Machine-tool builders keep asking us for an immersion coolant pump for lathes and machining centres: motor on top of the tank lid, pump end hanging in the coolant. They want 40 l/min at 1.6 bar at the outlet, but never more than 3 bar with the outlet shut, because of their hoses. Supply is 230 V three-phase, 60 Hz, and it may draw up to 600 W. It runs through two shifts without a break. The coolant is water emulsion up to 60 °C with fine grit in it. Chips of 4 mm and over must stay out.

It has to drop into existing tanks with the DIN 5440 pattern: 140 mm hole, 180 mm flange, four M6 bolts on a 160 mm circle. There's 220 mm from the top of the lid to the tank floor, and 220 mm free above the lid. It should still deliver when only 60 mm of coolant is left. Outlet is Rp 3/4, sideways, above the lid. Cable entry is M20. The motor side must meet IP55, with nothing moving that a finger can reach. One fitter lifts it out, so 14 kg at most, and he should be able to clean the inlet and change wearing parts with hand tools.

Plan on 20,000 a year and about $120 to make. We'll want deeper and higher-pressure versions later, so don't tie the tooling to this one size. We're a normal pump works: machining, welding, winding and assembly in house, and suppliers for castings of every kind, forgings, pressings, extrusions, mouldings, sintered parts, ceramics, rubber and standard parts.

---

**Pressure through a 140 mm hole**

The duty is 40 l/min at 1.6 bar, which is 107 W of hydraulic power and about 16.3 m of head. On 60 Hz a two-pole motor turns at about 3,450 rpm. A small impeller gives roughly half of u²/g with the outlet shut. At 90 mm diameter the tip runs at 16.3 m/s, so each stage gives about 13.5 m. Two give 27 m, or 2.65 bar, which leaves room for losses at 40 l/min. With the outlet shut the motor nears 3,600 rpm, which makes about 2.9 bar.

One impeller of about 115 mm would also reach the pressure. Disc friction goes with the fifth power of diameter, though: (115/90)⁵ is 3.4, against 2 for two small discs. With the same 10 mm of chamber round it, it would be 135 mm across. That leaves 2.5 mm a side for whatever clamps the pump together, and a higher-pressure version would have nowhere to grow. I take two 90 mm stages in a stack 110 mm across.

The stages sit low, where they stay wet. The liquid then has to climb to the outlet. A riser pipe beside the stack would keep pressure away from the shaft, but the hole leaves only 15 mm there. A 13 mm bore has 133 mm² and would run at 5 m/s. So the liquid rises through the stack itself, and I accept a mechanical seal where the shaft leaves it.

**A stack of one pressing**

The riser could be a plain tube, but each depth would need another. Instead I make six chambers at 18 mm pitch from one drawn 304 pressing, 1.2 mm thick. Three have a floor with a 35 mm eye hole; the other three come from the same tools with a 92 mm hole. That serves the cost aim and the later versions: depth is a count of chambers, and a stage can go where an empty chamber was.

Each rim is turned to seat on the next chamber round a pilot with 0.04 mm of play. An O-ring of 3 mm cord in a 2.5 mm gap, squeezed 17%, seals the joint. Behind the pilot the wall is turned down to 0.58 mm, and 0.29 N/mm² × 53.8 / 0.58 gives 27 MPa. The lowest floor has no guide vanes under it, so a 2 mm plate is welded beneath.

Pressure over the 107.6 mm bore pulls the stack down with 0.29 × 9,090 = 2.6 kN. Outside tie rods would need lugs on the drawn suction cup. Three sheet straps, 22 x 2.5 mm, hook through slots in its floor and end in M6 studs at the head. At 1.4 kN each they hold 4.2 kN.

Impellers and guide sets are flat 304 blanks, curved vane strips and shallow drawn parts, laser welded. At this volume press tools cost less per wheel than precision castings. The vane channels are 4 mm high, so the inlet screens have 2.5 mm holes at the sides and 2 mm below. A PTFE neck ring floats round each 32 mm eye with 0.3 mm clearance. Below the first eye a four-bladed priming screw lifts coolant when the level is low.

**A long shaft in gritty coolant**

The impellers hang about 175 mm below the lower ball bearing. Counting only the last 110 mm of 10 mm shaft, 45 N bends it 45 × 110³ / (3 × 200,000 × 491) = 0.20 mm, more than the whole radial gap of 0.15 mm at the eye. So a wet bearing goes between the impellers: a silicon carbide ring of 14.88 mm in a 15 mm alumina bush, both harder than most grit, with three flushing grooves. The bush is 0.05 mm oversize in its steel collar. Tolerances can take 0.028 mm of that, and from 20 to 60 °C the steel outgrows it by about 0.008 mm; 0.014 mm is left, so it stays tight.

Thrust is 0.133 N/mm² over the 32 mm eye less the 15 mm hub, 83 N a stage. With 30 N from the seal's spring, 50 N from the wave washer and the rotor's weight that makes about 270 N, downward. A 6203 on a shoulder in the head takes it: with C = 9.6 kN and P = 0.5 kN, L10 is about 34,000 h. The upper 6201 floats under a wave washer. The shaft is 420 stainless, hardened and ground. One M8 nut clamps screw, spacers and impellers; two flats drive the screw and the impellers.

**Keeping coolant out of the motor**

The head carries flange, outlet, seal and bearing. Its water passage bends round the seal, which no straight die core can form, so it is sand-cast iron on cores, then machined. Between seal and bearing is an open leak room. A rubber thrower flings seepage off the shaft, and it drains through the flange back into the tank. A dished baffle shields the bearing.

The motor is die cast where the head can't be: finned housing with terminal box, end shield and lid in A380. Housing and shield get turned seats. Aluminium also keeps the mass down. The stator is 60 mm long with a 58 mm bore and a 0.3 mm air gap. The cage is cast in A356 through the rotor laminations. That alloy conducts only about 39% as well as copper, so the 18 bars are large, about 36 mm² each. A moulded fan under a drawn steel cover blows along the fins. Links on the terminal board set delta for 230 V.

Bearings, mechanical seal, O-rings, V-ring, circlip, entry plug and fasteners are bought to standard sizes.

**Putting it together**

Impellers, guide sets and screens are welded first, and bush and neck rings fitted. The wound stator is shrunk into the housing. Rotor, bearings, baffle and thrower go on the shaft, which slides into the head from above; housing and end shield follow. From below come seal, spacer, chambers and impellers in turn, priming screw and nut, then cup and straps. Fan, cover, strainer and lid are last.

**Check against the brief**

- 40 l/min at 1.6 bar: to be tested. I estimate 18 m at 2.5 m³/h.
- 3 bar shut: not shown, with 2.65 to 2.9 bar by calculation; to be tested, and the impellers made smaller if it's over.
- 600 W: to be tested, with the temperature rise over two shifts. 1.2 Nm at 3,450 rpm is 433 W at the shaft, so the motor must be over 72% efficient.
- Tank pattern: met. The spigot is 139.6 mm; everything below it stays within 137 mm.
- Depth: met, 206.5 of 220 mm to the underside of the straps. Height: met, 200 of 220 mm.
- 60 mm of coolant: to be tested. With a neck 10 mm shorter, the tops of the side windows would be 62 mm above the tank floor and might draw air. The head's neck is long enough to put them at 52 mm and the screw's hub at 46 mm. That keeps the straps 13.5 mm above the floor and its grit, and leaves 8 mm of coolant over the windows, to be proved at 40 l/min.
- 4 mm chips: met. The widest opening, beside the strainer's tongues, is about 2.7 mm.
- 60 °C and grit: the bush stays tight; wear is to be tested.
- Outlet Rp 3/4 and M20 entry: met.
- IP55: to be tested. Fingers: met, with 5 mm grille holes, an 8 mm high window in the leak room and a 10.7 mm air slot round the end shield, all under the 12 mm test finger.
- 14 kg: met, about 12.6 kg.
- Hand tools: partly met. One screw frees the strainer. Three strap nuts and the shaft nut free the seal and the chambers with their neck rings, but a worn bush is changed with its chamber, and the ball bearings need a puller. So I sell the bush as a spare in its chamber, and the service sheet names a puller long enough to span the shaft's whole pump end.
- $120: not costed; suppliers' quotes are needed before release. The shared chamber tools, pressed impellers and die-cast motor parts serve it.
- Later versions: met for the chamber and impeller tools. Shaft, spacer and straps change with depth, and more pressure needs a bigger motor.

Weak spots still open: coolant lubricates seal and bush, so the pump must not run dry; the buyer must be asked for a level switch. There is no valve, so it drains back when it stops; he must also say whether the delay at restart is allowed. A strap hook should open at about 3.2 kN, an estimate still to be pulled. Five pilots between head and bush can add up to 0.10 mm of offset at nominal sizes, and 0.19 mm at the tolerance limits, against 0.06 mm of radial play; the shaft must flex for the rest, so each pump is turned by hand after the straps are tightened. That finds a jam, not wear: the pilots need less play and closer tolerances before release.

design.py (build123d, millimetres) builds the pieces and their assembly, and ends with product, the parts list, where each made piece names the folder of its shop programs. Its other words: bodies: what moves as one, the first standing still; joins: how the copies of a body hold; joints: a tree, each at 0 in the pose drawn; flexible: thin and springy; order: each copy with the way it comes from, and how far; show: about six seconds of the product at work; stands: false if it is held, hung or bolted down; mounted: what a wall, door or bench holds; in_place: wound, tied or threaded where it sits; yearly: how many are made in a year; spec: the ratings, loads, sizes and flows of such a product; harnesses: wires and cables with their ends, holds and runs, cut to length; tolerances: datums, sizes and fits that matter, by piece. Part 1 of 2:

FILE: design.py
"""Multistage immersion coolant pump: six chambers, two impellers, three-phase motor on one shaft."""
import math

from build123d import *

# Pump axes: z up the shaft from the flange's face, +y toward the terminal box; it turns counter-clockwise about +z.

# Pump head
FLANGE_D, FLANGE_T, TANK_D, TANK_SPIGOT = 180, 10, 140, 3  # DIN 5440
TANK_PCD, TANK_HOLE = 160, 7.5
SPIGOT_D, SPIGOT_LEAD_Z = TANK_D - 0.4, -1.8  # the spigot's play in the tank lid, and its 30 degree lead-in
TANK_SEAT_D, TANK_SEAT_Z, SPOT_D, SPOT_R = 15, 8, 50, 77  # spot faces under tank bolts and strap nuts
MOTOR_Z, RING_D, MOTOR_PCD, MOTOR_BOSS_R = 25, 138, 132, 6
REGISTER_H, REGISTER_DEPTH, MOTOR_TAP = 3, 6.5, 13
NECK_FLAT, HEAD_WALL, COLLAR_R, COLLAR_Z = 47, 7, 57, -39
LUG_R, LUG_T = 8, 7
OUTLET_R, OUTLET_Z, OUTLET_AF, OUTLET_L = 121, 24, 38, 25
PORT_D, PORT_PITCH, PORT_CORE, PORT_THREAD, PORT_DEPTH = 26.44, 1.814, 24, 20, 23  # Rp 3/4, ISO 7-1
DUCT_W, DUCT_H, DUCT_Z, DUCT_BEND, DUCT_D = 26, 12, 12.5, 76, 21
WATER_TOP, RISER_Y, SEAL_BOSS_D = -5, -26, 36
LEAK_R, LEAK_Y, LEAK_Z = 58, -42, (3, 19.5)
WINDOW_W, DRAIN_W, DRAIN_Y = 70, 46, (48, 64)
BEARING_Z, BEARING_BOSS_D, BEARING_SHOULDER_D = 26.5, 52, 34
LOWER_BEARING, UPPER_BEARING = (17, 40, 12, 24.4), (12, 32, 10, 18.4)  # 6203, 6201: bore, outside, width, inner ring
SAND_DRAFT, DIE_DRAFT, STOCK, BLEND = 1.1, 1, 2, 3
BEARING_TOP = BEARING_Z + LOWER_BEARING[2]
BEARING_SEAT, UPPER_SEAT = LOWER_BEARING[1] + 0.01, UPPER_BEARING[1] + 0.01  # G6: both outer rings slide in by hand
BAFFLE_T, BAFFLE_DISH, BAFFLE_GAP = 0.5, 1, 0.3
BAFFLE_Z = BEARING_Z - BAFFLE_T

# Chamber stack
STACK_D, STACK_Z, CHAMBERS, PITCH = 110, -49, 6, 18
CHAMBER_T, FLOORED = 1.2, 3  # the lowest three chambers have floors
STEP_H, STEP_GAP, FLOOR_HOLE, RISER_HOLE, CORD = 5, 2.5, 35, 92, 3
NEST, PILOT_H, PILOT_PLAY, RIM_LEAD, SEAM = 2 * CHAMBER_T, 1.6, 0.04, 20, 0.2  # a rim seats NEST above the next shoulder, round a turned pilot
STACK_R = STACK_D / 2
RIM_R, STEP_R = STACK_R - CHAMBER_T / 2, STACK_R - CHAMBER_T - STEP_GAP
PILOT_R = RIM_R - PILOT_PLAY / 2
CHAMBER_Z = [STACK_Z - NEST - PITCH * (CHAMBERS - i) for i in range(CHAMBERS)]
RETAINER_R = STEP_R - CHAMBER_T + 0.15  # its fingers spring 0.15 into the step
FLOOR_Z, FOOT_Z = CHAMBER_T - STEP_H, STACK_Z - NEST - STEP_H

# A working stage, heights from its chamber's shoulder
IMPELLER_D, IMPELLER_Z, PLATE_T, EYE_D, EYE_H = 90, 5, 1, 32, 5.5
VANES, VANE_H, VANE_T = 6, 4, 0.6
IMPELLER_VANE = (22, 37, 87, 159)  # centre from the axis, radius, first and last angle
GUIDE_VANE = (27, 22.5, 30, 136)
GUIDE_D, GUIDE_HOLE, GUIDE_Z = 98, 16, PITCH - STEP_H - VANE_H - PLATE_T
INLET_PLATE_D, INLET_PLATE_T = 97, 2
BUSH_D, BUSH_BORE, BUSH_H, BUSH_PLAY, FLUSH_GROOVE, COLLAR_H = 21, 15, 8, 0.12, 1.5, 4
BUSH_SEAT = BUSH_D + 0.05  # a shrink fit that stays tight in hot coolant
NECK_RING_D, NECK_RING_BORE, NECK_RING_T = 42, 32.3, 1.5
RETAINER_H, RETAINER_T, RETAINER_LIP, RETAINER_FLARE, FINGERS = 1.9, 0.5, 2.7, 0.7, 24
SLEEVE_D, SLEEVE_BORE, SLEEVE_L, CLAMP_D, CLAMP_L = 15, 10.05, 18, 16, 6
RING_BORE, RING_L = 10.02, PITCH - PLATE_T

# Suction end
CUP_H, CUP_T, CUP_CORNER, RECESS_R, RECESS_H, INLET_D = 47, 2, 7.5, 37.5, 3, 55
CUP_Z, SHEET = CHAMBER_Z[0] + NEST - CUP_H, 0.8
TAB_Y, TAB_R = -23.5, 5.5
OVAL_L, OVAL_W, OVAL_Z, OVAL_ANGLES = 43, 24, 24, (30, 150, 270)
SCREEN_L, SCREEN_W, SCREEN_HOLE, SCREEN_PITCH = 64, 32, 2.5, 4.2
STRAINER_D, STRAINER_FIELD, STRAINER_HOLE, STRAINER_PITCH = 60, 27, 2, 3.3
TONGUE_ANGLES, TONGUE_W, TONGUE_GAP, TONGUE_ROOT, TONGUE_RAMP = (57, 123), 7, 1.5, 20, 22
PRIMER_D, PRIMER_T, PRIMER_HUB, PRIMER_SLOT, PRIMER_TWIST, PRIMER_BLADES = 40, 1.5, 8, 2, 25, 4
STRAP_W, STRAP_T, STRAP_TOP, STRAP_ANGLES = 22, 2.5, -51, (90, 210, 330)
HOOK_R, HOOK_H, HOOK_BEND, HOOK_PLAY, HOOK_BEVEL = 45, 8, 2, 0.4, 1.2
HOOK_ARC = math.degrees(math.asin(STRAP_W / 2 / HOOK_R))
STUD_D, STUD_L, STUD_Z, STUD_THREAD = 6, 39, -68, 13
STUD_R = STACK_R + STRAP_T + STUD_D / 2

# Mechanical seal, DIN 24960: 12 mm shaft, 23 mm seat bore, 32.5 mm fitted length
SEAL_D, SEAT_BORE, SEAL_L, SEAL_HEAD_D = 12, 23, 32.5, 22
SEAT_Z, SEAT_L, SEAT_STEP, SEAL_PASS_D, SEAL_CORD = -2.5, 8.5, 3.5, 16, 2.5
SEAL_Z, SEAT_LIP = SEAT_Z - SEAL_L, SEAT_Z - SEAT_L + 1
THROWER_D, THROWER_BORE, THROWER_T, THROWER_Z = 26, 11.6, 2, 6

# Motor housing, heights from its front face
HOUSING_L, SHELL_R, EAR_T = 133, 56.5, 7
STATOR_D, STATOR_Z = 106, 37
REGISTER_D = STATOR_D - 0.02
FIN_T, FIN_PITCH, FIN_ROOT, FIN_NOSE, SIDE_TIPS, TOP_TIPS = 1.8, 12, 0.8, 45, (66.5, 66, 64.5, 61), (65, 64.5, 62)
PAD_Z, PAD_RAMP, PAD_FINS = 113, 5, 2
TIE_X, TIE_R, TIE_L = 54, 5, 8
TIES = [(sx * TIE_X, sy * 2.5 * FIN_PITCH) for sx in (1, -1) for sy in (1, -1)]
BOX_W, BOX_R, BOX_Z, BOX_Y, BOX_FOOT, BOX_WALL = 78, 5, 43, 102, 38, 3
LID_SCREWS, LID_RECESS_R = 69, 4.5
BOX_BOSS_R, POCKET_Y, POCKET_L = 4, 47.5, 9
ENTRY_Y, ENTRY_Z, ENTRY_D, ENTRY_BOSS_D, ENTRY_X = 80, 62, 20, 27, 42.5  # M20 x 1.5
POST_Y, POST_D, BOARD_Z, BOARD_SCREWS, EARTH_AT = 64, 9, 43, 56, (-20, 72)
LEAD_WINDOW = (21, 20, 16, 16)  # centre x and z, width, length
LID_W, LID_CROWN, LID_H, LID_SKIRT, LID_SEAT = 83, 80, 6.5, 6, 3
GASKET_T, GASKET_GAP, PLUG_CORD = 1.5, 1.2, 1.5

# Stator and rotor
CORE_L, STATOR_BORE, AIR_GAP, SLOTS = 60, 58, 0.3, 24
SLOT_IN, SLOT_OUT, SLOT_R, SLOT_MOUTH = 30, 38.5, 3.2, 2
LINER_T, LINER_CUFF, WEDGE_LAP, COIL_END, COIL_R = 0.25, 2.5, 3, 20, (30.5, 47)
PAPER_H, PAPER_R = 16, (36, 41)
PAPER_Z = (-LINER_CUFF - COIL_END, CORE_L + LINER_CUFF + COIL_END - PAPER_H)
BARS, BAR_HEAD, BAR_FOOT, SKEW = 18, (25.4, 2.5), (20, 1.55), 15  # centre from the axis and radius of a bar's two round ends
END_RING, END_RING_H, PIPS, PIP_D, PIP_H = (14, 28), 14, 6, 4, 4
ROTOR_SEAT, SHRINK_FIT, CORE_STOCK = 20, 0.1, 0.1

# Fan end
SHIELD_Z, SHIELD_T, SHIELD_SPIGOT, SHIELD_BOSS_D = MOTOR_Z + HOUSING_L, 3.5, 4, 40
WAVE_H, SHIELD_HOLE, V_RING_L = 1.6, 13, 4.5
UPPER_Z, FAN_Z = SHIELD_Z - WAVE_H - UPPER_BEARING[2], SHIELD_Z + SHIELD_T + V_RING_L
FAN_D, FAN_HUB_D, FAN_HUB_L, FAN_DISC_Z, FAN_H, FAN_T, FAN_BLADES = 116, 16, 14, 6, 27, 2, 9
COVER_W, COVER_R, COVER_EDGE, COVER_T, COVER_Z, COVER_L = 136, 38, 6, 0.8, 147, 53
COVER_SCREW_Z, COVER_LUG_W, COVER_LUG_L = 165, 8, 18
GRILLE_D, GRILLE_HOLE, GRILLE_PITCH = 105, 5, 7

# Terminal board
BOARD_W, BOARD_L, BOARD_H, BOARD_WEB, BOARD_EAR = 32, 44, 10, 4, 4
STUD_PITCH, LINK_W, LINK_T, RING_LUG_T = 15, 9, 0.8, 0.8  # one pitch both ways: the links fit in delta and in star
LEAD_LENGTHS = (44, 50, 62)
TERMINALS = [(sx * STUD_PITCH / 2, k * STUD_PITCH) for sx in (1, -1) for k in (-1, 0, 1)]

# Shaft
DRIVE_D, DRIVE_AF, FAN_FLAT, FLAT_CUTTER = 10, 8.5, 4, 10
NUT_D, NUT_THREAD, NUT_TAKE_UP, END_CHAMFER, PRESS = 8, 13, 2.5, 0.8, 0.03
LOWER_JOURNAL, UPPER_JOURNAL = LOWER_BEARING[0] + 0.005, UPPER_BEARING[0] + 0.005  # the middle of k5
PRIMER_Z = CHAMBER_Z[0] + IMPELLER_Z - SLEEVE_L - PRIMER_T
SPACER_Z = CHAMBER_Z[1] + IMPELLER_Z + PLATE_T
SPACER_L, NUT_Z = SEAL_Z - CLAMP_L - SPACER_Z, PRIMER_Z - CLAMP_L
CORE_Z, CLIP_Z, FLATS_END = MOTOR_Z + STATOR_Z, FAN_Z + FAN_HUB_L, SPACER_Z + 2
SHAFT_STEPS = [  # diameter, height at which it begins; the last entry is the fan end
    (NUT_D, NUT_Z - NUT_THREAD), (NUT_D - 1.7, NUT_Z + NUT_TAKE_UP - 2), (DRIVE_D, NUT_Z + NUT_TAKE_UP),
    (SEAL_D, SEAL_Z), (LOWER_BEARING[0] - 0.2, THROWER_Z + THROWER_T), (LOWER_JOURNAL, BEARING_Z),
    (ROTOR_SEAT + 2, BEARING_TOP), (ROTOR_SEAT + PRESS, CORE_Z), (16, CORE_Z + CORE_L), (UPPER_JOURNAL, UPPER_Z), (DRIVE_D, FAN_Z),
    (DRIVE_D - 0.4, CLIP_Z), (DRIVE_D, CLIP_Z + 1.1), (0, CLIP_Z + 4)]
SHAFT_LEADS = {  # height of a step, and the depth and length of its lead-in
    NUT_Z + NUT_TAKE_UP: (0.5, 0.5), SEAL_Z: (0.35, 1.3), CORE_Z + CORE_L: (0.6, 0.6)}

UP = (Align.CENTER, Align.CENTER, Align.MIN)
DOWN = (Align.CENTER, Align.CENTER, Align.MAX)
SUB = Mode.SUBTRACT


def tan(degrees):
    return math.tan(math.radians(degrees))


def polar(radius, degrees):
    return radius * math.cos(math.radians(degrees)), radius * math.sin(math.radians(degrees))


def above(y, z=0):
    """A plane square to +y."""
    return Plane((0, y, z), x_dir=(1, 0, 0), z_dir=(0, 1, 0))


def turned(*profile):
    """A solid of revolution through (r, z) corners."""
    with BuildPart() as part:
        with BuildSketch(Plane.XZ):
            Polygon(*profile, align=None)
        revolve(axis=Axis.Z)
    return part.part


def tube(outside, bore, length, edge=0.0):
    with BuildPart() as part:
        Cylinder(outside / 2, length, align=UP)
        Hole(bore / 2)
        if edge:
            chamfer(part.edges().filter_by(GeomType.CIRCLE), edge)
    return part.part


def drafted(plane, section, height, degrees):
    """A prism that narrows as it rises from the plane."""
    with BuildPart() as prism:
        extrude(section, amount=height)
        draft(prism.faces().filter_by(Plane.XY, reverse=True), Plane.XY, degrees)
    return plane * prism.part


def sheet_section(skin, radii, thickness):
    """The section of a formed sheet, which lies to the left of its skin line."""
    with BuildSketch() as section:
        with BuildLine():
            FilletPolyline(*skin, radius=radii)
            offset(amount=thickness, side=Side.LEFT)
        make_face()
    return section.sketch


def drawn(skin, radii, thickness):
    """A round pressing."""
    with BuildPart() as part:
        with BuildSketch(Plane.XZ):
            add(sheet_section(skin, radii, thickness))
        revolve(axis=Axis.Z)
    return part.part


def drive_hole():
    with BuildSketch() as hole:
        Circle(DRIVE_D / 2 + 0.05)
        Rectangle(DRIVE_AF + 0.1, 2 * DRIVE_D, mode=Mode.INTERSECT)
    return hole.sketch


def staggered(pitch, keep):
    """Centres of a 60 degree perforation, where keep(x, y) holds."""
    grid = [((i + j % 2 / 2) * pitch, j * pitch * math.sqrt(3) / 2) for j in range(-12, 13) for i in range(-12, 13)]
    return [p for p in grid if keep(*p)]


# ---- Pump head

def round_section(radius):
    with BuildSketch() as section:
        Circle(radius)
    return section.sketch


def ridged(section, low, high):
    """A slab of the sand casting: both ends fall away from the parting, x = 0."""
    reach = section.bounding_box().max.X + 1
    rise = reach * tan(SAND_DRAFT)
    with BuildPart() as slab:
        with BuildSketch(Plane.XZ):
            Polygon((-reach, low), (0, low - rise), (reach, low), (reach, high), (0, high + rise), (-reach, high), align=None)
        extrude(amount=FLANGE_D, both=True)
        extrude(section, amount=FLANGE_D, both=True, mode=Mode.INTERSECT)
    return slab.part


def neck_section(wall):
    """Round, with a flat behind each strap nut; the flat across the parting is drafted."""
    flat = NECK_FLAT - wall
    left, right = [(s * flat * math.sqrt(3), flat * (1 - math.sqrt(3) * tan(SAND_DRAFT))) for s in (-1, 1)]
    with BuildSketch() as section:
        Circle(STACK_R - wall)
        Polygon((0, -2 * flat), right, (0, flat), left, align=None, mode=Mode.INTERSECT)
    return section.sketch


def duct(wall):
    """The outlet passage, or with a wall its outside."""
    with BuildPart() as part:
        with BuildSketch(above(-DUCT_BEND, DUCT_Z)) as oval:
            Ellipse(DUCT_W / 2 + wall, DUCT_H / 2 + wall)
        extrude(amount=DUCT_BEND - NECK_FLAT + HEAD_WALL + 5)
        with BuildSketch(above(-DUCT_BEND, DUCT_Z)):
            add(oval.sketch_local)
        with BuildSketch(above(OUTLET_L - OUTLET_R, OUTLET_Z)):
            Circle(DUCT_D / 2 + wall)
        loft()
    return part.part


def head_casting():
    """The outside of the casting, with its machining stock."""
    with BuildSketch() as ring:  # with a boss for each motor screw
        Circle(RING_D / 2)
        with PolarLocations(MOTOR_PCD / 2 - MOTOR_BOSS_R, 4, 45):
            Circle(2 * MOTOR_BOSS_R)
        fillet(vertices().filter_by(lambda v: abs(Vector(v).length - RING_D / 2) < 0.01 and abs(v.Y) > 1), 2 * BLEND)
    with BuildSketch() as collar:  # with a lug for each strap
        Circle(COLLAR_R)
        blend = math.degrees(math.acos((COLLAR_R - LUG_R) / STUD_R))
        for angle in STRAP_ANGLES:
            tips = [Vector(polar(STUD_R, angle)) + Vector(polar(LUG_R, angle + s * blend)) for s in (1, -1)]
            Polygon(polar(COLLAR_R, angle - blend), tips[1], tips[0], polar(COLLAR_R, angle + blend), align=None)
            with Locations(polar(STUD_R, angle)):
                Circle(LUG_R)
    with BuildSketch() as hexagon:
        RegularPolygon(OUTLET_AF / 2, 6, major_radius=False, rotation=30)
        fillet(vertices(), 3)
    with BuildPart() as body:
        add(ridged(round_section(FLANGE_D / 2), -TANK_SPIGOT + 0.5, FLANGE_T - 1))
        fillet(body.edges().filter_by(GeomType.ELLIPSE).filter_by_position(Axis.Z, 0, MOTOR_Z), BLEND - 0.5)
        add(ridged(ring.sketch, 0, MOTOR_Z + REGISTER_H - 0.5))
        fillet([e for e in body.edges() if abs(e.center().Z - FLANGE_T) < 1 and e.geom_type == GeomType.ELLIPSE and (e @ 0.5).length < TANK_PCD / 2], BLEND)
        add(ridged(round_section(BEARING_BOSS_D / 2), 0, BEARING_TOP + STOCK))
        extrude(neck_section(0), amount=COLLAR_Z)
        fillet([e for e in body.edges(Select.NEW) if e.center().Z > 2 * -TANK_SPIGOT], BLEND)
        add(ridged(collar.sketch, COLLAR_Z - LUG_T, COLLAR_Z + 1.5))
        add(ridged(round_section(COLLAR_R), FOOT_Z - STOCK, COLLAR_Z - LUG_T / 2))
        add(duct(HEAD_WALL - 1))
        add(above(-OUTLET_R, OUTLET_Z) * ridged(hexagon.sketch, -STOCK, OUTLET_L))
    return body.part


def water_room():
    """From the stack, round the seal and up to the outlet"""
    with BuildPart() as room:
        with BuildSketch(Plane.XY.offset(FOOT_Z - 2 * STOCK)):
            add(neck_section(HEAD_WALL + 1))
        extrude(amount=WATER_TOP - FOOT_Z + 2 * STOCK)
        with Locations((0, 0, FOOT_Z - 2 * STOCK)):  # round in the foot, for an even wall
            Cylinder(STACK_R - HEAD_WALL - 1, COLLAR_Z - LUG_T + 1 - FOOT_Z + 2 * STOCK, align=UP)
        with BuildSketch(Plane.XY.offset(WATER_TOP)):
            add(neck_section(HEAD_WALL + 1))
            split(bisect_by=Plane.XZ.offset(-RISER_Y))
        extrude(amount=DUCT_Z + DUCT_H / 2 + 1 - WATER_TOP)
        with Locations((0, 0, SEAT_LIP)):
            Cylinder(SEAL_BOSS_D / 2, SEAT_L, align=UP, mode=SUB)
        add(duct(0))
    return room.part


def leak_room():
    """Between seal and bearing: a window to the side, and a drain back to the tank."""
    low, high = LEAK_Z
    with BuildSketch() as riser:
        add(neck_section(1))
        split(bisect_by=Plane.XZ.offset(-RISER_Y - HEAD_WALL))
    with BuildPart() as room:
        with BuildSketch(Plane.XY.offset(low)):
            Circle(LEAK_R)
            add(riser.sketch, mode=SUB)
            split(bisect_by=Plane.XZ.offset(-LEAK_Y), keep=Keep.BOTTOM)
        extrude(amount=high - low)
        fillet(room.edges().filter_by(Axis.Z), BLEND)
        fillet(room.edges().filter_by(Axis.Z, reverse=True), BLEND - 1)
        with BuildSketch(above(0, high - 4.5)):
            SlotOverall(WINDOW_W, 8)
        extrude(amount=FLANGE_D / 2)
        with BuildSketch(Plane.XY.offset(high - 4)):
            with Locations((0, sum(DRAIN_Y) / 2)):
                RectangleRounded(DRAIN_W, DRAIN_Y[1] - DRAIN_Y[0], 3)
        extrude(amount=4 - high - 2 * TANK_SPIGOT)
    return room.part


def make_pump_head():
    seat, shoulder, bore, register = SEAT_BORE / 2, BEARING_SHOULDER_D / 2, BEARING_SEAT / 2, REGISTER_D / 2
    rim, wall, boss, clear = FLANGE_D / 2 + 1, STACK_R + 2 * STOCK, BEARING_BOSS_D / 2 + 1, 3 * STOCK
    spigot, lead, ledge = SPIGOT_D / 2, (clear + SPIGOT_LEAD_Z) * tan(30), STACK_Z - NEST
    with BuildPart() as head:
        add(head_casting())
        add([water_room(), leak_room()], mode=SUB)
        add([turned((spigot, SPIGOT_LEAD_Z), (spigot, 0), (rim, 0), (rim, -clear), (spigot - lead, -clear)),  # tank flange
             turned((0, FOOT_Z), (STEP_R - 0.5, FOOT_Z), (STEP_R, FOOT_Z + 0.5), (STEP_R, ledge), (PILOT_R - 1, ledge), (PILOT_R, ledge + 1),  # step, pilot and seat for the stack
                    (PILOT_R, STACK_Z), (wall, STACK_Z), (wall, FOOT_Z - clear), (0, FOOT_Z - clear)),
             turned((register, MOTOR_Z), (DUCT_BEND - 1, MOTOR_Z), (DUCT_BEND - 1, MOTOR_Z + clear), (register, MOTOR_Z + clear)),  # motor face
             turned((0, SEAT_LIP), (seat + 0.6, SEAT_LIP), (seat, SEAT_LIP + 1), (seat, SEAT_Z), (SEAL_PASS_D / 2, SEAT_Z),  # seal and bearing seats
                    (SEAL_PASS_D / 2, LEAK_Z[1] - 1), (shoulder, LEAK_Z[1] - 1), (shoulder, BAFFLE_Z), (bore, BAFFLE_Z), (bore, BEARING_TOP - 0.5),
                    (bore + 0.5, BEARING_TOP), (boss, BEARING_TOP), (boss, BEARING_TOP + clear), (0, BEARING_TOP + clear))], mode=SUB)
        with Locations((0, 0, MOTOR_Z)):
            with PolarLocations(TANK_PCD / 2, 4, 45):
                CounterBoreHole(TANK_HOLE / 2, TANK_SEAT_D / 2, MOTOR_Z - TANK_SEAT_Z)
            with PolarLocations(MOTOR_PCD / 2, 4, 45):
                Cylinder(3, MOTOR_TAP, align=DOWN, mode=SUB)  # M6
        with Locations((0, 0, COLLAR_Z)):
            with PolarLocations(STUD_R, len(STRAP_ANGLES), STRAP_ANGLES[0]):
                Cylinder(3.3, COLLAR_Z - STACK_Z, align=DOWN, mode=SUB)
            with PolarLocations(SPOT_R, len(STRAP_ANGLES), STRAP_ANGLES[0]):  # seats for the strap washers
                Cylinder(SPOT_D / 2, 2 * STOCK, align=UP, mode=SUB)
        with Locations(above(-OUTLET_R, OUTLET_Z)):  # Rp 3/4
            Cylinder(OUTLET_AF, clear, align=DOWN, mode=SUB)
            Cylinder(PORT_D / 2, PORT_THREAD, align=UP, mode=SUB)
            Cylinder(PORT_CORE / 2, PORT_DEPTH, align=UP, mode=SUB)
            Cylinder(DUCT_D / 2 - 1, OUTLET_L + 1, align=UP, mode=SUB)
    return head.part


# ---- Stack

CHAMBER_FORM = ([(FLOOR_HOLE / 2, -STEP_H), (STEP_R, -STEP_H), (STEP_R, 0), (STACK_R, 0), (STACK_R, PITCH + NEST)],
                [2 * CHAMBER_T, CHAMBER_T, NEST], CHAMBER_T)
SHROUD_FORM = ([(IMPELLER_D / 2, 0), (EYE_D / 2 - VANE_T, 0), (EYE_D / 2 - VANE_T, -VANE_T - EYE_H)], [3 * VANE_T], VANE_T)
BEARING_PLATE_FORM = ([(BUSH_D / 2, COLLAR_H), (BUSH_D / 2, 0), (GUIDE_D / 2, 0)], [2 * PLATE_T], PLATE_T)
RETAINER_FORM = ([(FLOOR_HOLE / 2, RETAINER_H), (NECK_RING_D / 2 + 0.5, RETAINER_H), (NECK_RING_D / 2 + 1.7, 0),
                  (RETAINER_R - RETAINER_FLARE, 0), (RETAINER_R, RETAINER_LIP)], [RETAINER_T, 2 * RETAINER_T, 2 * RETAINER_T], RETAINER_T)
CUP_FORM = ([(10, RECESS_H), (RECESS_R, RECESS_H), (RECESS_R + RECESS_H, 0), (STACK_R, 0), (STACK_R, CUP_H)], [CUP_T, 2 * CUP_T, CUP_CORNER], CUP_T)
STRAP_FORM = ([(STACK_R, STRAP_TOP - CUP_Z), (STACK_R, 0), (HOOK_R, 0), (HOOK_R, HOOK_H)], [CUP_CORNER, HOOK_BEND], STRAP_T)


def rim_recess(top):
    """What is turned from a rim: a bore for the next pilot, a lead-in for the O-ring, and the seam's chamfer."""
    foot = top - PILOT_H
    return [turned((RIM_R, top), (RIM_R, foot), (RIM_R - CUP_T, foot - CUP_T / tan(RIM_LEAD)), (RIM_R - CUP_T, top)),
            turned((STACK_R - SEAM, top), (STACK_R + SEAM, top), (STACK_R + SEAM, top - 2 * SEAM))]


def make_chamber():
    """The step carries the joint's O-ring; a rebate above it centres the rim below and gives it a flat seat."""
    with BuildPart() as chamber:
        add(drawn(*CHAMBER_FORM))
        add([*rim_recess(PITCH + NEST), tube(STACK_D + 2, 2 * PILOT_R, NEST)], mode=SUB)
    return chamber.part


def make_empty_chamber():
    """The same pressing with most of its floor pierced out: it only lengthens the stack."""
    with BuildPart() as chamber:
        add(make_chamber())
        Hole(RISER_HOLE / 2)
    return chamber.part


def make_shroud():
    return drawn(*SHROUD_FORM)


def make_bearing_plate():
    return drawn(*BEARING_PLATE_FORM)


def make_retainer():
    """Its rim is slit into flared fingers: they slide into the chamber's step and bite against coming out."""
    with BuildPart() as retainer:
        add(drawn(*RETAINER_FORM))
        split(bisect_by=Plane.XY.offset(RETAINER_LIP), keep=Keep.BOTTOM)
        with BuildSketch():
            with PolarLocations(RETAINER_R, FINGERS):
                SlotOverall(10, 2)
        extrude(amount=STEP_H, mode=SUB)
    return retainer.part


def make_inlet_plate():
    """Backs the lowest floor, which bears a whole stage's pressure and has no vanes under it."""
    return tube(INLET_PLATE_D, FLOOR_HOLE, INLET_PLATE_T)


def make_back_plate():
    with BuildPart() as plate:
        with BuildSketch():
            Circle(IMPELLER_D / 2)
            add(drive_hole(), mode=SUB)
        extrude(amount=PLATE_T)
    return plate.part


def make_guide_plate():
    return tube(GUIDE_D, GUIDE_HOLE, PLATE_T)


def vane(thickness, radius, first, last):
    with BuildPart() as strip:
        with BuildSketch(Plane.XZ.rotated((0, 0, first))):
            with Locations((radius, VANE_H / 2)):
                Rectangle(thickness, VANE_H)
        revolve(axis=Axis.Z, revolution_arc=last - first)
    return strip.part


def make_impeller_vane():
    return vane(VANE_T, *IMPELLER_VANE[1:])


def make_guide_vane():
    return vane(PLATE_T, *GUIDE_VANE[1:])


def make_neck_ring():
    return tube(NECK_RING_D, NECK_RING_BORE, NECK_RING_T)


def bush_body(stock=0.0):
    """With stock on its bore and seat, for grinding."""
    bore, seat, flange = BUSH_BORE / 2 - stock, BUSH_SEAT / 2 + stock, BUSH_D / 2 + PLATE_T
    with BuildPart() as bush:
        add(turned((bore, 0), (seat, 0), (seat, COLLAR_H), (flange, COLLAR_H), (flange, BUSH_H), (bore, BUSH_H)))
        rims = bush.edges().filter_by(GeomType.CIRCLE).group_by(Axis.Z)
        chamfer(rims[0] + rims[-1], 0.3 + stock)
        with PolarLocations(BUSH_BORE / 2 - 0.2, 3):  # grooves flush the grit out
            Hole(FLUSH_GROOVE / 2)
    return bush.part


def make_bush():
    """Shrunk into the plate's heated collar, down to its flange."""
    return bush_body()


def make_bearing_ring():
    """It spaces the two impellers and runs in the bush."""
    return tube(BUSH_BORE - BUSH_PLAY, RING_BORE, RING_L, 0.3)


def make_sleeve():
    return tube(SLEEVE_D, SLEEVE_BORE, SLEEVE_L, 0.3)


def make_spacer():
    return tube(SLEEVE_D, DRIVE_D + 0.2, SPACER_L, 0.3)


def make_clamp_ring():
    """One backs the seal at the shaft's shoulder; one bridges the end of the flats, so that the nut never bottoms."""
    return tube(CLAMP_D, SLEEVE_BORE, CLAMP_L, 0.1)


def primer_blade(low, high):
    """The twisted sheet of one blade, from low to high above the hub's underside."""
    reach = PRIMER_D / 2 + 1
    with BuildPart() as blade:
        for x, rise in ((PRIMER_HUB, 0), (reach, reach * tan(PRIMER_TWIST))):
            with BuildSketch(Plane.YZ.offset(x)):
                Polygon((-reach, low + rise), (reach, low - rise), (reach, high - rise), (-reach, high + rise), align=None)
        loft(ruled=True)
        with BuildSketch():
            Polygon((0, 0), (reach, -reach), (reach, reach), align=None)
        extrude(amount=PRIMER_D, both=True, mode=Mode.INTERSECT)
    return blade.part


def primer_outline():
    with BuildSketch() as outline:
        Circle(PRIMER_D / 2)
        with PolarLocations(PRIMER_HUB + 0.5 + PRIMER_D / 4, PRIMER_BLADES, 180 / PRIMER_BLADES):
            SlotOverall(PRIMER_D / 2, PRIMER_SLOT, mode=SUB)
        add(drive_hole(), mode=SUB)
    return outline.sketch


def make_priming_screw():
    with BuildPart() as screw:
        Box(2 * PRIMER_HUB, 2 * PRIMER_HUB, PRIMER_T, align=UP)
        blade = primer_blade(0, PRIMER_T)
        with PolarLocations(0, PRIMER_BLADES):
            add(blade)
        extrude(primer_outline(), amount=PRIMER_D, both=True, mode=Mode.INTERSECT)
    return screw.part


def inlet_outline():
    """The opening in the cup's floor, with the tab for the strainer screw."""
    with BuildSketch() as inlet:
        Circle(INLET_D / 2)
        with Locations((0, TAB_Y - TAB_R)):
            Circle(2 * TAB_R, mode=SUB)
        fillet(inlet.vertices().filter_by(lambda v: v.Y < -1), 6)
    return inlet.sketch


def hook_slot():
    with BuildSketch() as slot:
        Circle(HOOK_R)
        Circle(HOOK_R - STRAP_T - HOOK_PLAY, mode=SUB)
        Rectangle(STACK_R, STRAP_W + 2 * HOOK_PLAY, align=(Align.MIN, Align.CENTER), mode=Mode.INTERSECT)
    return slot.sketch


def make_suction_cup():
    with BuildPart() as cup:
        add(drawn(*CUP_FORM))
        add(rim_recess(CUP_H), mode=SUB)
        with BuildSketch():
            add(inlet_outline())
            with Locations((0, TAB_Y)):
                Circle(2.25)
            with PolarLocations(0, len(STRAP_ANGLES), STRAP_ANGLES[0]):
                add(hook_slot())
        extrude(amount=CUP_CORNER, mode=SUB)
        for angle in STRAP_ANGLES:  # the bevel clears the hook's bend, so that its face bears on the slot's wall
            with BuildSketch():
                SlotArc(CenterArc((0, 0), HOOK_R - HOOK_PLAY, angle - HOOK_ARC, 2 * HOOK_ARC, mode=Mode.PRIVATE), 2 * (HOOK_BEVEL + HOOK_PLAY))
            extrude(amount=HOOK_BEVEL + HOOK_PLAY / 2, taper=45, mode=SUB)
        with BuildSketch(*[Plane.YZ.rotated((0, 0, a)) for a in OVAL_ANGLES]):
            with Locations((0, OVAL_Z)):
                SlotOverall(OVAL_L, OVAL_W)
        extrude(amount=STACK_D, mode=SUB)
    return cup.part


SCREEN_R = STACK_R - CUP_T - SHEET / 2
SCREEN_HOLES = staggered(SCREEN_PITCH, lambda s, z: math.hypot(max(abs(s) - (OVAL_L - OVAL_W) / 2, 0), z) < OVAL_W / 2)


def make_side_screen():
    arc = math.degrees(SCREEN_L / SCREEN_R)
    with BuildPart() as screen:
        with BuildSketch(Plane.XZ.rotated((0, 0, -arc / 2))):
            with Locations((SCREEN_R, 0)):
                Rectangle(SHEET, SCREEN_W)
        revolve(axis=Axis.Z, revolution_arc=arc)
        with Locations([Rot(Z=math.degrees(s / SCREEN_R)) * Pos(SCREEN_R, 0, z) * Rot(Y=90) for s, z in SCREEN_HOLES]):
            Cylinder(SCREEN_HOLE / 2, 2 * SHEET, mode=SUB)
    return screen.part


TONGUE_RISE = CUP_T + SHEET + 0.3
TONGUE_FORM = ([(TONGUE_ROOT, 0), (TONGUE_RAMP, 0), (TONGUE_RAMP + TONGUE_RISE, TONGUE_RISE), (STRAINER_D / 2, TONGUE_RISE)], [1 + SHEET, 1], SHEET)
STRAINER_HOLES = staggered(STRAINER_PITCH, lambda x, y: math.hypot(x, y) < STRAINER_FIELD and math.hypot(x, y - TAB_Y) > TAB_R + 1 and all(
    math.dist((x, y), polar(TONGUE_RAMP + 3, a)) > TONGUE_W + 2.5 for a in TONGUE_ANGLES))


def make_strainer():
    """Two tongues hook behind the cup's floor; one screw holds the other side."""
    with BuildPart() as strainer:
        with BuildSketch():
            Circle(STRAINER_D / 2)
            with Locations([Rot(Z=a) * Pos(TONGUE_ROOT, 0) for a in TONGUE_ANGLES]):
                Rectangle(STRAINER_D, TONGUE_W + 2 * TONGUE_GAP, align=(Align.MIN, Align.CENTER), mode=SUB)
            with Locations(STRAINER_HOLES):
                Circle(STRAINER_HOLE / 2, mode=SUB)
            with Locations((0, TAB_Y)):
                Circle(2.25, mode=SUB)
        extrude(amount=SHEET)
        with BuildSketch(*[Plane.XZ.rotated((0, 0, a)) for a in TONGUE_ANGLES]):
            add(sheet_section(*TONGUE_FORM))
        extrude(amount=TONGUE_W / 2, both=True)
    return strainer.part


def make_strap():
    """Curved to the stack; its hook passes round the cup's corner and up through a slot."""
    with BuildPart() as strap:
        add(drawn(*STRAP_FORM))
        Box(STACK_D, STRAP_W, -2 * CUP_Z, align=(Align.MIN, Align.CENTER, Align.CENTER), mode=Mode.INTERSECT)
    return strap.part


def make_strap_stud():
    with BuildPart() as stud:
        Cylinder(STUD_D / 2, STUD_L, align=UP)  # M6
        chamfer(stud.edges().sort_by(Axis.Z)[-1], 0.6)
    return stud.part


# ---- Leak room

BAFFLE_FORM = ([(LOWER_BEARING[0] / 2 - 0.1 + BAFFLE_GAP, -BAFFLE_DISH), (BEARING_SHOULDER_D / 2 - 3, -BAFFLE_DISH), (BEARING_SHOULDER_D / 2 - 1.5, 0),
                (LOWER_BEARING[1] / 2 - 0.1, 0)], [3 * BAFFLE_T, 2 * BAFFLE_T], BAFFLE_T)


def make_baffle():
    """Under the lower bearing's outer ring; it keeps splash and mist off the bearing's own seal."""
    return drawn(*BAFFLE_FORM)


def make_thrower():
    return tube(THROWER_D, THROWER_BORE, THROWER_T)


# ---- Motor

def make_shaft():
    corners = [(0, SHAFT_STEPS[0][1])]
    for (d, low), (_, high) in zip(SHAFT_STEPS, SHAFT_STEPS[1:]):
        corners += [(d / 2, low), (d / 2, high)]
    with BuildPart() as shaft:
        add(turned(*corners, (0, SHAFT_STEPS[-1][1])))
        rims = shaft.edges().filter_by(GeomType.CIRCLE).sort_by(Axis.Z)
        chamfer([rims[0], rims[-1]], END_CHAMFER)
        for z, (depth, length) in SHAFT_LEADS.items():
            rim = shaft.edges().filter_by_position(Axis.Z, z - 0.01, z + 0.01).sort_by(SortBy.LENGTH)[-1]
            chamfer(rim, depth, length, reference=shaft.faces().filter_by_position(Axis.Z, z - 0.01, z + 0.01).filter_by(Plane.XY)[0])
        with BuildSketch(Plane.XZ):  # flats for impellers and fan; they run out in the cutter's radius
            with Locations([(s * (DRIVE_AF + FLAT_CUTTER) / 2, (NUT_Z + FLATS_END) / 2) for s in (1, -1)]):
                SlotCenterToCenter(FLATS_END - NUT_Z, FLAT_CUTTER, rotation=90)
            with Locations((FAN_FLAT + FLAT_CUTTER / 2, FAN_Z + FAN_DISC_Z - 1 + FAN_H / 2)):
                SlotCenterToCenter(FAN_H, FLAT_CUTTER, rotation=90)
        extrude(amount=DRIVE_D, both=True, mode=SUB)
    return shaft.part


def slot_wall(inset):
    """From the slot's mouth round its root and back; the teeth are parallel."""
    side, r = 180 / SLOTS, SLOT_R - inset
    x, y, _ = Vector(SLOT_OUT, 0) + Vector(polar(r, 90 + side))
    near = y - (x - SLOT_IN) * tan(side)
    with BuildLine() as wall:
        Line((SLOT_IN, -near), (x, -y))
        ThreePointArc((x, -y), (SLOT_OUT + r, 0), (x, y))
        Line((x, y), (SLOT_IN, near))
    return wall.wire()


def slot_section(inset):
    with BuildSketch() as slot:
        with BuildLine():
            add(wall := slot_wall(inset))
            Line(wall @ 1, wall @ 0)
        make_face()
    return slot.sketch


def make_stator_core():
    with BuildPart() as core:
        with BuildSketch():
            Circle((STATOR_D + SHRINK_FIT) / 2)
            Circle(STATOR_BORE / 2, mode=SUB)
            with PolarLocations(0, SLOTS):
                add(slot_section(0), mode=SUB)
            with PolarLocations(SLOT_IN, SLOTS):
                Rectangle(3, SLOT_MOUTH, mode=SUB)
        extrude(amount=CORE_L)
    return core.part


def make_slot_liner():
    with BuildPart() as liner:
        with BuildSketch():
            add(slot_section(0))
            add(slot_section(LINER_T), mode=SUB)
        extrude(amount=CORE_L + 2 * LINER_CUFF)
    return liner.part


def wedge_section(inset):
    """A U that lies on the tooth tips and inside the liner's legs, with what it encloses."""
    side = 180 / SLOTS
    mouth = SLOT_R - LINER_T - (SLOT_OUT - SLOT_IN) * math.sin(math.radians(side))
    radius = mouth / (1 - math.sin(math.radians(side)))
    centre, r = Vector(SLOT_IN + radius, 0), radius - inset
    root = centre + Vector(polar(r, 90 + side))
    tip = root + Vector(polar(WEDGE_LAP, side))
    with BuildSketch() as section:
        with BuildLine():
            Polyline(root, tip, (tip.X, -tip.Y), (root.X, -root.Y))
            ThreePointArc(root, centre - (r, 0), (root.X, -root.Y))
        make_face()
    return section.sketch


def make_slot_wedge():
    """Shuts the slot, and laps the liner on both sides."""
    with BuildPart() as wedge:
        with BuildSketch():
            add(wedge_section(0))
            add(wedge_section(LINER_T), mode=SUB)
        extrude(amount=CORE_L + 2 * LINER_CUFF)
    return wedge.part


def make_phase_paper(radius):
    """Two of them part the three phases in an end turn."""
    return tube(2 * radius + LINER_T, 2 * radius - LINER_T, PAPER_H)


def make_winding():
    """The room that the three phases fill: the slots and both end turns."""
    with BuildPart() as winding:
        with BuildSketch(Plane.XY.offset(CORE_L / 2)):
            with BuildSketch(mode=Mode.PRIVATE) as wires:
                add(slot_section(LINER_T))
                Circle(wedge_section(0).bounding_box().max.X, mode=SUB)
                add(wedge_section(LINER_T))
            with PolarLocations(0, SLOTS):
                add(wires.sketch)
        extrude(amount=CORE_L / 2 + LINER_CUFF + 5, both=True)
        with BuildSketch(Plane.XZ):
            with Locations([(sum(COIL_R) / 2, CORE_L / 2 + s * (CORE_L / 2 + LINER_CUFF + COIL_END / 2)) for s in (1, -1)]):
                RectangleRounded(COIL_R[1] - COIL_R[0], COIL_END, 4)
        revolve(axis=Axis.Z)
        with Locations([(0, 0, z) for z in PAPER_Z]):
            add([make_phase_paper(r) for r in PAPER_R], mode=SUB)
    return winding.part


def rotor_bars():
    """Pear-shaped, so that the teeth between them are parallel."""
    (head, big), (foot, small) = BAR_HEAD, BAR_FOOT
    flank = 90 + math.degrees(math.asin((big - small) / (head - foot)))
    (x0, y0, _), (x1, y1, _) = Vector(foot, 0) + Vector(polar(small, flank)), Vector(head, 0) + Vector(polar(big, flank))
    with BuildSketch() as slot:
        with BuildLine():
            ThreePointArc((x0, -y0), (foot - small, 0), (x0, y0))
            Line((x0, y0), (x1, y1))
            ThreePointArc((x1, y1), (head + big, 0), (x1, -y1))
            Line((x1, -y1), (x0, -y0))
        make_face()
    bar = Solid.extrude_linear_with_rotation(slot.face(), (0, 0, 0), (0, 0, CORE_L), SKEW)
    return [bar.rotate(Axis.Z, 360 * k / BARS) for k in range(BARS)]


def make_rotor_core(stock=0.0):
    with BuildPart() as core:
        add(tube(STATOR_BORE - 2 * (AIR_GAP - stock), ROTOR_SEAT - 2 * stock, CORE_L))
        add(rotor_bars(), mode=SUB)
    return core.part


def end_rings():
    (inner, outer), lean = END_RING, END_RING_H * tan(3 * DIE_DRAFT)
    with BuildPart() as ring:
        add(turned((inner, 0), (outer, 0), (outer - lean, END_RING_H), (inner + lean, END_RING_H)))
        with Locations((0, 0, END_RING_H)):
            with PolarLocations((inner + outer) / 2, PIPS):  # pips, which are cut back to balance the rotor
                Cone(PIP_D / 2, PIP_D / 2 - 0.3, PIP_H, align=UP)
    with BuildPart() as gated:
        add(ring.part)
        with Locations((outer, 0, 0)):  # the land from which the gate is trimmed
            Box(2, 10, 5, align=(Align.MAX, Align.CENTER, Align.MIN))
    return [Rot(X=180) * gated.part, Pos(Z=CORE_L) * ring.part]


def make_rotor_cage():
    with BuildPart() as cage:
        add(rotor_bars())
        add(end_rings())
    return cage.part


def fins(bank, angle, draft_angle):
    """Two opposite banks of parallel cooling fins."""
    with BuildSketch() as section:
        with PolarLocations(0, 2, angle):
            for place, tip in bank:
                root = FIN_T / 2 + (tip - STATOR_BORE / 2) * tan(draft_angle)
                Polygon((STATOR_BORE / 2, place - root), (tip, place - FIN_T / 2), (tip, place + FIN_T / 2), (STATOR_BORE / 2, place + root), align=None)
    return section.sketch


OUTER_FIN = BOX_W / 2 + (BOX_Y - TOP_TIPS[-1]) * tan(DIE_DRAFT) - FIN_T / 2  # flush with the box's side
TOP_FINS = [(s * OUTER_FIN * (2 * k + 1) / 5, tip) for k, tip in enumerate(TOP_TIPS) for s in (1, -1)]
SIDE_FINS = [(k * FIN_PITCH, SIDE_TIPS[abs(k)]) for k in range(-3, 4)]
COVER_IN = COVER_W / 2 - COVER_T
POSTS = {(0, BOARD_Z - BOARD_SCREWS / 2): 7, (0, BOARD_Z + BOARD_SCREWS / 2): 7, EARTH_AT: 9}  # place (x, z) and depth of thread


def box_mouth():
    """The opening of the terminal box, between its four screw bosses."""
    with BuildSketch() as mouth:
        Rectangle(BOX_W - 2 * BOX_WALL, BOX_W - 2 * BOX_WALL)
        with GridLocations(LID_SCREWS + 2 * BOX_BOSS_R, LID_SCREWS + 2 * BOX_BOSS_R, 2, 2):
            RectangleRounded(4 * BOX_BOSS_R, 4 * BOX_BOSS_R, BOX_BOSS_R, mode=SUB)
        fillet(mouth.vertices().filter_by(lambda v: max(abs(v.X), abs(v.Y)) > BOX_W / 2 - BOX_WALL - 0.1), 1.2)
    return mouth.sketch


def box_room():
    with BuildPart() as room:
        add(drafted(above(BOX_Y, BOX_Z).reverse(), box_mouth(), BOX_Y - BOX_FOOT - 6, DIE_DRAFT))
        Cylinder(SHELL_R, HOUSING_L, align=UP, mode=SUB)
        with Locations([above(POST_Y).location * Pos(x, -z) for x, z in POSTS]):  # posts for the board and the earth screw
            Cone(POST_D / 2 + 1, POST_D / 2, POST_Y - BOX_FOOT, align=DOWN, mode=SUB)
        x, z, width, length = LEAD_WINDOW
        with BuildSketch(mode=Mode.PRIVATE) as window:
            RectangleRounded(width, length, 4)
        with GridLocations(2 * x, 0, 2, 1):
            add(drafted(above(POST_Y, z).reverse(), window.sketch, POST_Y - BOX_FOOT, 3 * DIE_DRAFT))
    return room.part


def housing_body(stock=0.0):
    """The outside of the die casting, with stock on its two ends."""
    ear = MOTOR_PCD / 2 / math.sqrt(2)
    with BuildPart() as body:
        with BuildSketch(Plane.XY.offset(-stock)):
            Circle(SHELL_R)
            add([fins(SIDE_FINS, 0, 2.5 * DIE_DRAFT), fins(TOP_FINS, 90, DIE_DRAFT)])
            fillet(vertices().filter_by(lambda v: abs(Vector(v).length - SHELL_R) < 0.01), FIN_ROOT)
        extrude(amount=HOUSING_L + 2 * stock)
        with BuildPart(mode=SUB):  # the side fins slope off toward the pump head
            add(turned((SHELL_R, -1), (2 * SHELL_R, -1), (2 * SHELL_R, SHELL_R * tan(FIN_NOSE))))
            Box(4 * SHELL_R, 2 * (3 * FIN_PITCH + 2 * FIN_T), HOUSING_L, mode=Mode.INTERSECT)
        with BuildSketch(Plane.XY.offset(-stock)):  # ears for the motor screws
            with GridLocations(2 * (ear - MOTOR_BOSS_R), 2 * (ear - MOTOR_BOSS_R), 2, 2):
                RectangleRounded(4 * MOTOR_BOSS_R, 4 * MOTOR_BOSS_R, MOTOR_BOSS_R)
        extrude(amount=EAR_T + stock)
        with BuildSketch(Plane.XY.offset(HOUSING_L - TIE_L)):  # lugs for the end shield's screws
            with GridLocations(0, 2 * TIES[0][1], 1, 2):
                Rectangle(2 * (TIE_X + TIE_R), FIN_PITCH)
        extrude(amount=TIE_L + stock)
        with BuildSketch(*[Plane.YZ.offset(x) for x, _ in TOP_FINS[:2 * PAD_FINS]]):  # pads that centre the fan cover
            pad, end = COVER_IN - 0.2, HOUSING_L + stock
            Polygon((-SHELL_R - 7, PAD_Z), (SHELL_R + 7, PAD_Z), (pad, PAD_Z + PAD_RAMP), (pad, end), (-pad, end), (-pad, PAD_Z + PAD_RAMP), align=None)
        extrude(amount=FIN_T / 2, both=True)
        with BuildSketch(mode=Mode.PRIVATE) as foot:
            lean = (BOX_Y - BOX_FOOT) * tan(DIE_DRAFT)
            RectangleRounded(BOX_W + 2 * lean, BOX_W + 2 * lean, BOX_R + lean)
        add(drafted(above(BOX_FOOT, BOX_Z), foot.sketch, BOX_Y - BOX_FOOT, DIE_DRAFT))
        with Locations([Pos(s * ENTRY_X, ENTRY_Y, ENTRY_Z) * Rot(Y=s * 90) for s in (1, -1)]):  # entry bosses; the one on +x stays blind
            Cone(ENTRY_BOSS_D / 2 + 0.5, ENTRY_BOSS_D / 2, 2 * BOX_WALL, align=DOWN)
        add(box_room(), mode=SUB)
    return body.part


def corner_pockets():
    """They core out the heavy places under the terminal box's corners"""
    with BuildPart() as pockets:
        with Locations([(s * LID_SCREWS / 2, POCKET_Y, POCKET_L) for s in (1, -1)]):
            Cone(3, 2, POCKET_L + 1, align=DOWN)
    return pockets.part


def make_motor_housing():
    bore, cored = STATOR_D / 2, STATOR_D / 2 - 1
    with BuildPart() as housing:
        add(housing_body())
        add(corner_pockets(), mode=SUB)
        add(turned((0, 0), (bore + 0.5, 0), (bore, 0.5), (bore, REGISTER_DEPTH), (cored + 0.55, REGISTER_DEPTH), (cored, STATOR_Z),
                   (bore, STATOR_Z), (bore, HOUSING_L - 0.5), (bore + 0.5, HOUSING_L), (0, HOUSING_L)), mode=SUB)
        with PolarLocations(MOTOR_PCD / 2, 4, 45):
            Cylinder(3.3, EAR_T, align=UP, mode=SUB)
        with Locations([(x, y, HOUSING_L) for x, y in TIES]):
            Cylinder(2, TIE_L, align=DOWN, mode=SUB)  # M4
        with Locations(above(BOX_Y, BOX_Z)):
            with GridLocations(LID_SCREWS, LID_SCREWS, 2, 2):
                Cylinder(2, 10, align=DOWN, mode=SUB)  # M4
        for (x, z), depth in POSTS.items():
            with Locations(above(POST_Y, z).location * Pos(x, 0)):
                Cylinder(2, depth, align=DOWN, mode=SUB)  # M4
        with Locations(Pos(-ENTRY_X, ENTRY_Y, ENTRY_Z) * Rot(Y=90)):
            Cylinder(ENTRY_D / 2, 10, align=UP, mode=SUB)  # M20 x 1.5
    return housing.part


def shield_body():
    """The end shield before its bearing seat is bored"""
    spigot, boss, mouth = REGISTER_D / 2, SHIELD_BOSS_D / 2, UPPER_Z - SHIELD_Z - 1
    with BuildPart() as body:
        with BuildSketch():  # an even air slot to the cover, too narrow for a finger
            RectangleRounded(2 * SHELL_R, 2 * SHELL_R, COVER_R - COVER_W / 2 + SHELL_R)
            with Locations([Pos(x, y) * Rot(Z=math.degrees(math.atan2(y, x))) * Pos(-TIE_R, 0) for x, y in TIES]):
                SlotOverall(4 * TIE_R, 2 * TIE_R)
        extrude(amount=SHIELD_T, taper=3 * DIE_DRAFT)
        add(turned((spigot - 3, 0), (spigot - 2.7, -SHIELD_SPIGOT), (spigot, -SHIELD_SPIGOT), (spigot, 0)))
        add(turned((0, mouth), (boss - 0.5, mouth), (boss, 0), (0, 0)))
        with BuildSketch():  # ribs
            with PolarLocations((boss + spigot) / 2 - 2, 6, 30):
                Rectangle(spigot - boss, 3)
        extrude(amount=0.5 - SHIELD_SPIGOT, taper=3 * DIE_DRAFT)
        with BuildSketch():  # lugs for the cover screws
            with GridLocations(2 * (COVER_IN - 0.1) - COVER_LUG_L, 0, 2, 1):
                RectangleRounded(COVER_LUG_L, COVER_LUG_W, 1.5)
        extrude(amount=COVER_SCREW_Z - SHIELD_Z + COVER_LUG_W / 2, taper=DIE_DRAFT)
    return body.part


def make_end_shield():
    bore, mouth = UPPER_SEAT / 2, UPPER_Z - SHIELD_Z - 1
    with BuildPart() as shield:
        add(shield_body())
        add(turned((0, mouth), (bore + 0.5, mouth), (bore, mouth + 0.5), (bore, 0), (0, 0)), mode=SUB)
        Hole(SHIELD_HOLE / 2)
        with Locations(TIES):
            Hole(2.25)
        with Locations([Rot(Z=a) * Pos(COVER_IN, 0, COVER_SCREW_Z - SHIELD_Z) * Rot(Y=90) for a in (0, 180)]):
            Cylinder(2, 9, align=DOWN, mode=SUB)  # M4
    return shield.part

def make_fan():
    """Radial blades, for either sense of rotation"""
    hub, rim = FAN_HUB_D / 2, FAN_D / 2
    with BuildPart() as fan:
        with BuildSketch(Plane.XY.offset(FAN_DISC_Z + FAN_T)):
            with PolarLocations((hub + rim) / 2 - 1, FAN_BLADES):
                Rectangle(rim - hub, FAN_T)
        extrude(amount=FAN_H - FAN_DISC_Z - FAN_T, taper=DIE_DRAFT)
        add(turned((0, FAN_HUB_L - 1), (2 * hub, FAN_HUB_L - 1), (0.6 * rim, FAN_H), (0, FAN_H)), mode=SUB)
        add(turned((0, 0), (hub - 0.3, 0), (hub, FAN_DISC_Z), (rim, FAN_DISC_Z), (rim, FAN_DISC_Z + FAN_T),
                   (hub, FAN_DISC_Z + FAN_T), (hub - 0.3, FAN_HUB_L), (0, FAN_HUB_L)))
        Cylinder(DRIVE_D / 2 - PRESS, FAN_DISC_Z, align=UP, mode=SUB)  # grips the shaft's knurl
        with BuildSketch():
            Circle(DRIVE_D / 2 - PRESS)
            split(bisect_by=Plane.YZ.offset(FAN_FLAT), keep=Keep.BOTTOM)
        extrude(amount=FAN_HUB_L, mode=SUB)
    return fan.part


GRILLE = [(i * GRILLE_PITCH, j * GRILLE_PITCH) for i in range(-8, 9) for j in range(-8, 9) if math.hypot(i, j) * GRILLE_PITCH < (GRILLE_D - GRILLE_HOLE) / 2]


def cover_form(inset, beyond=0):
    with BuildPart() as form:
        with BuildSketch(Plane.XY.offset(-beyond)):
            RectangleRounded(COVER_W - 2 * inset, COVER_W - 2 * inset, COVER_R - inset)
        extrude(amount=COVER_L - inset + beyond)
        fillet(form.edges().group_by(Axis.Z)[-1], COVER_EDGE - inset)
    return form.part


def make_fan_cover():
    with BuildPart() as cover:
        add(cover_form(0))
        add(cover_form(COVER_T), mode=SUB)
        with BuildSketch(Plane.XY.offset(COVER_L)):
            with Locations(GRILLE):
                Rectangle(GRILLE_HOLE, GRILLE_HOLE)
        extrude(amount=-COVER_T, mode=SUB)
        with Locations(Pos(Z=COVER_SCREW_Z - COVER_Z) * Rot(Y=90)):
            Hole(2.25)
    return cover.part


# ---- Terminal box

def gasket_stops(play):
    """The corners beyond the lid screws, where the lid seats on the box"""
    with BuildSketch() as stops:
        with GridLocations(LID_W, LID_W, 2, 2):
            Rectangle(LID_W - LID_SCREWS + 2 * play, LID_W - LID_SCREWS + 2 * play)
    return stops.sketch


def lid_body():
    with BuildPart() as lid:
        with BuildSketch(Plane.XY.offset(-LID_SKIRT)):
            RectangleRounded(LID_W, LID_W, BOX_R + 2.5)
        extrude(amount=LID_SKIRT + 1.5, taper=1.5 * DIE_DRAFT)
        with BuildSketch(Plane.XY.offset(1.5)):
            RectangleRounded(LID_CROWN + 1, LID_CROWN + 1, BOX_R + 1.5)
        extrude(amount=LID_H - 1.5, taper=5 * DIE_DRAFT)
        fillet(lid.edges().group_by(Axis.Z)[-1], 1)
        with BuildSketch(Plane.XY.offset(LID_SEAT)):  # corner recesses for the screw heads
            with GridLocations(LID_SCREWS + 2 * LID_RECESS_R, LID_SCREWS + 2 * LID_RECESS_R, 2, 2):
                RectangleRounded(4 * LID_RECESS_R, 4 * LID_RECESS_R, LID_RECESS_R)
        extrude(amount=LID_H, taper=-5 * DIE_DRAFT, mode=SUB)
        with BuildSketch():
            RectangleRounded(BOX_W + 1, BOX_W + 1, BOX_R + 0.5)
        extrude(amount=-LID_SKIRT, taper=-3 * DIE_DRAFT, mode=SUB)
        with BuildSketch():
            add(gasket_stops(0))
            RectangleRounded(LID_CROWN + 1, LID_CROWN + 1, BOX_R + 1.5, mode=Mode.INTERSECT)
        extrude(amount=-GASKET_GAP)
        with BuildSketch():
            RectangleRounded(BOX_W - 2 * BOX_WALL, BOX_W - 2 * BOX_WALL, 25)
        extrude(amount=LID_H - 2.5, taper=5 * DIE_DRAFT, mode=SUB)
        fillet(lid.edges().filter_by_position(Axis.Z, LID_H - 2.6, LID_H - 2.4).filter_by(lambda e: abs((e @ 0).Z - (e @ 1).Z) < 0.01), 1.5)
    return lid.part


def make_lid():
    with BuildPart() as lid:
        add(lid_body())
        with GridLocations(LID_SCREWS, LID_SCREWS, 2, 2):
            Hole(2.25)
    return lid.part


def make_lid_gasket():
    with BuildPart() as gasket:
        with BuildSketch():
            RectangleRounded(BOX_W, BOX_W, BOX_R)
            add([box_mouth(), gasket_stops(0.3)], mode=SUB)
            with GridLocations(LID_SCREWS, LID_SCREWS, 2, 2):
                Circle(2.15, mode=SUB)
        extrude(amount=GASKET_T)
    return gasket.part
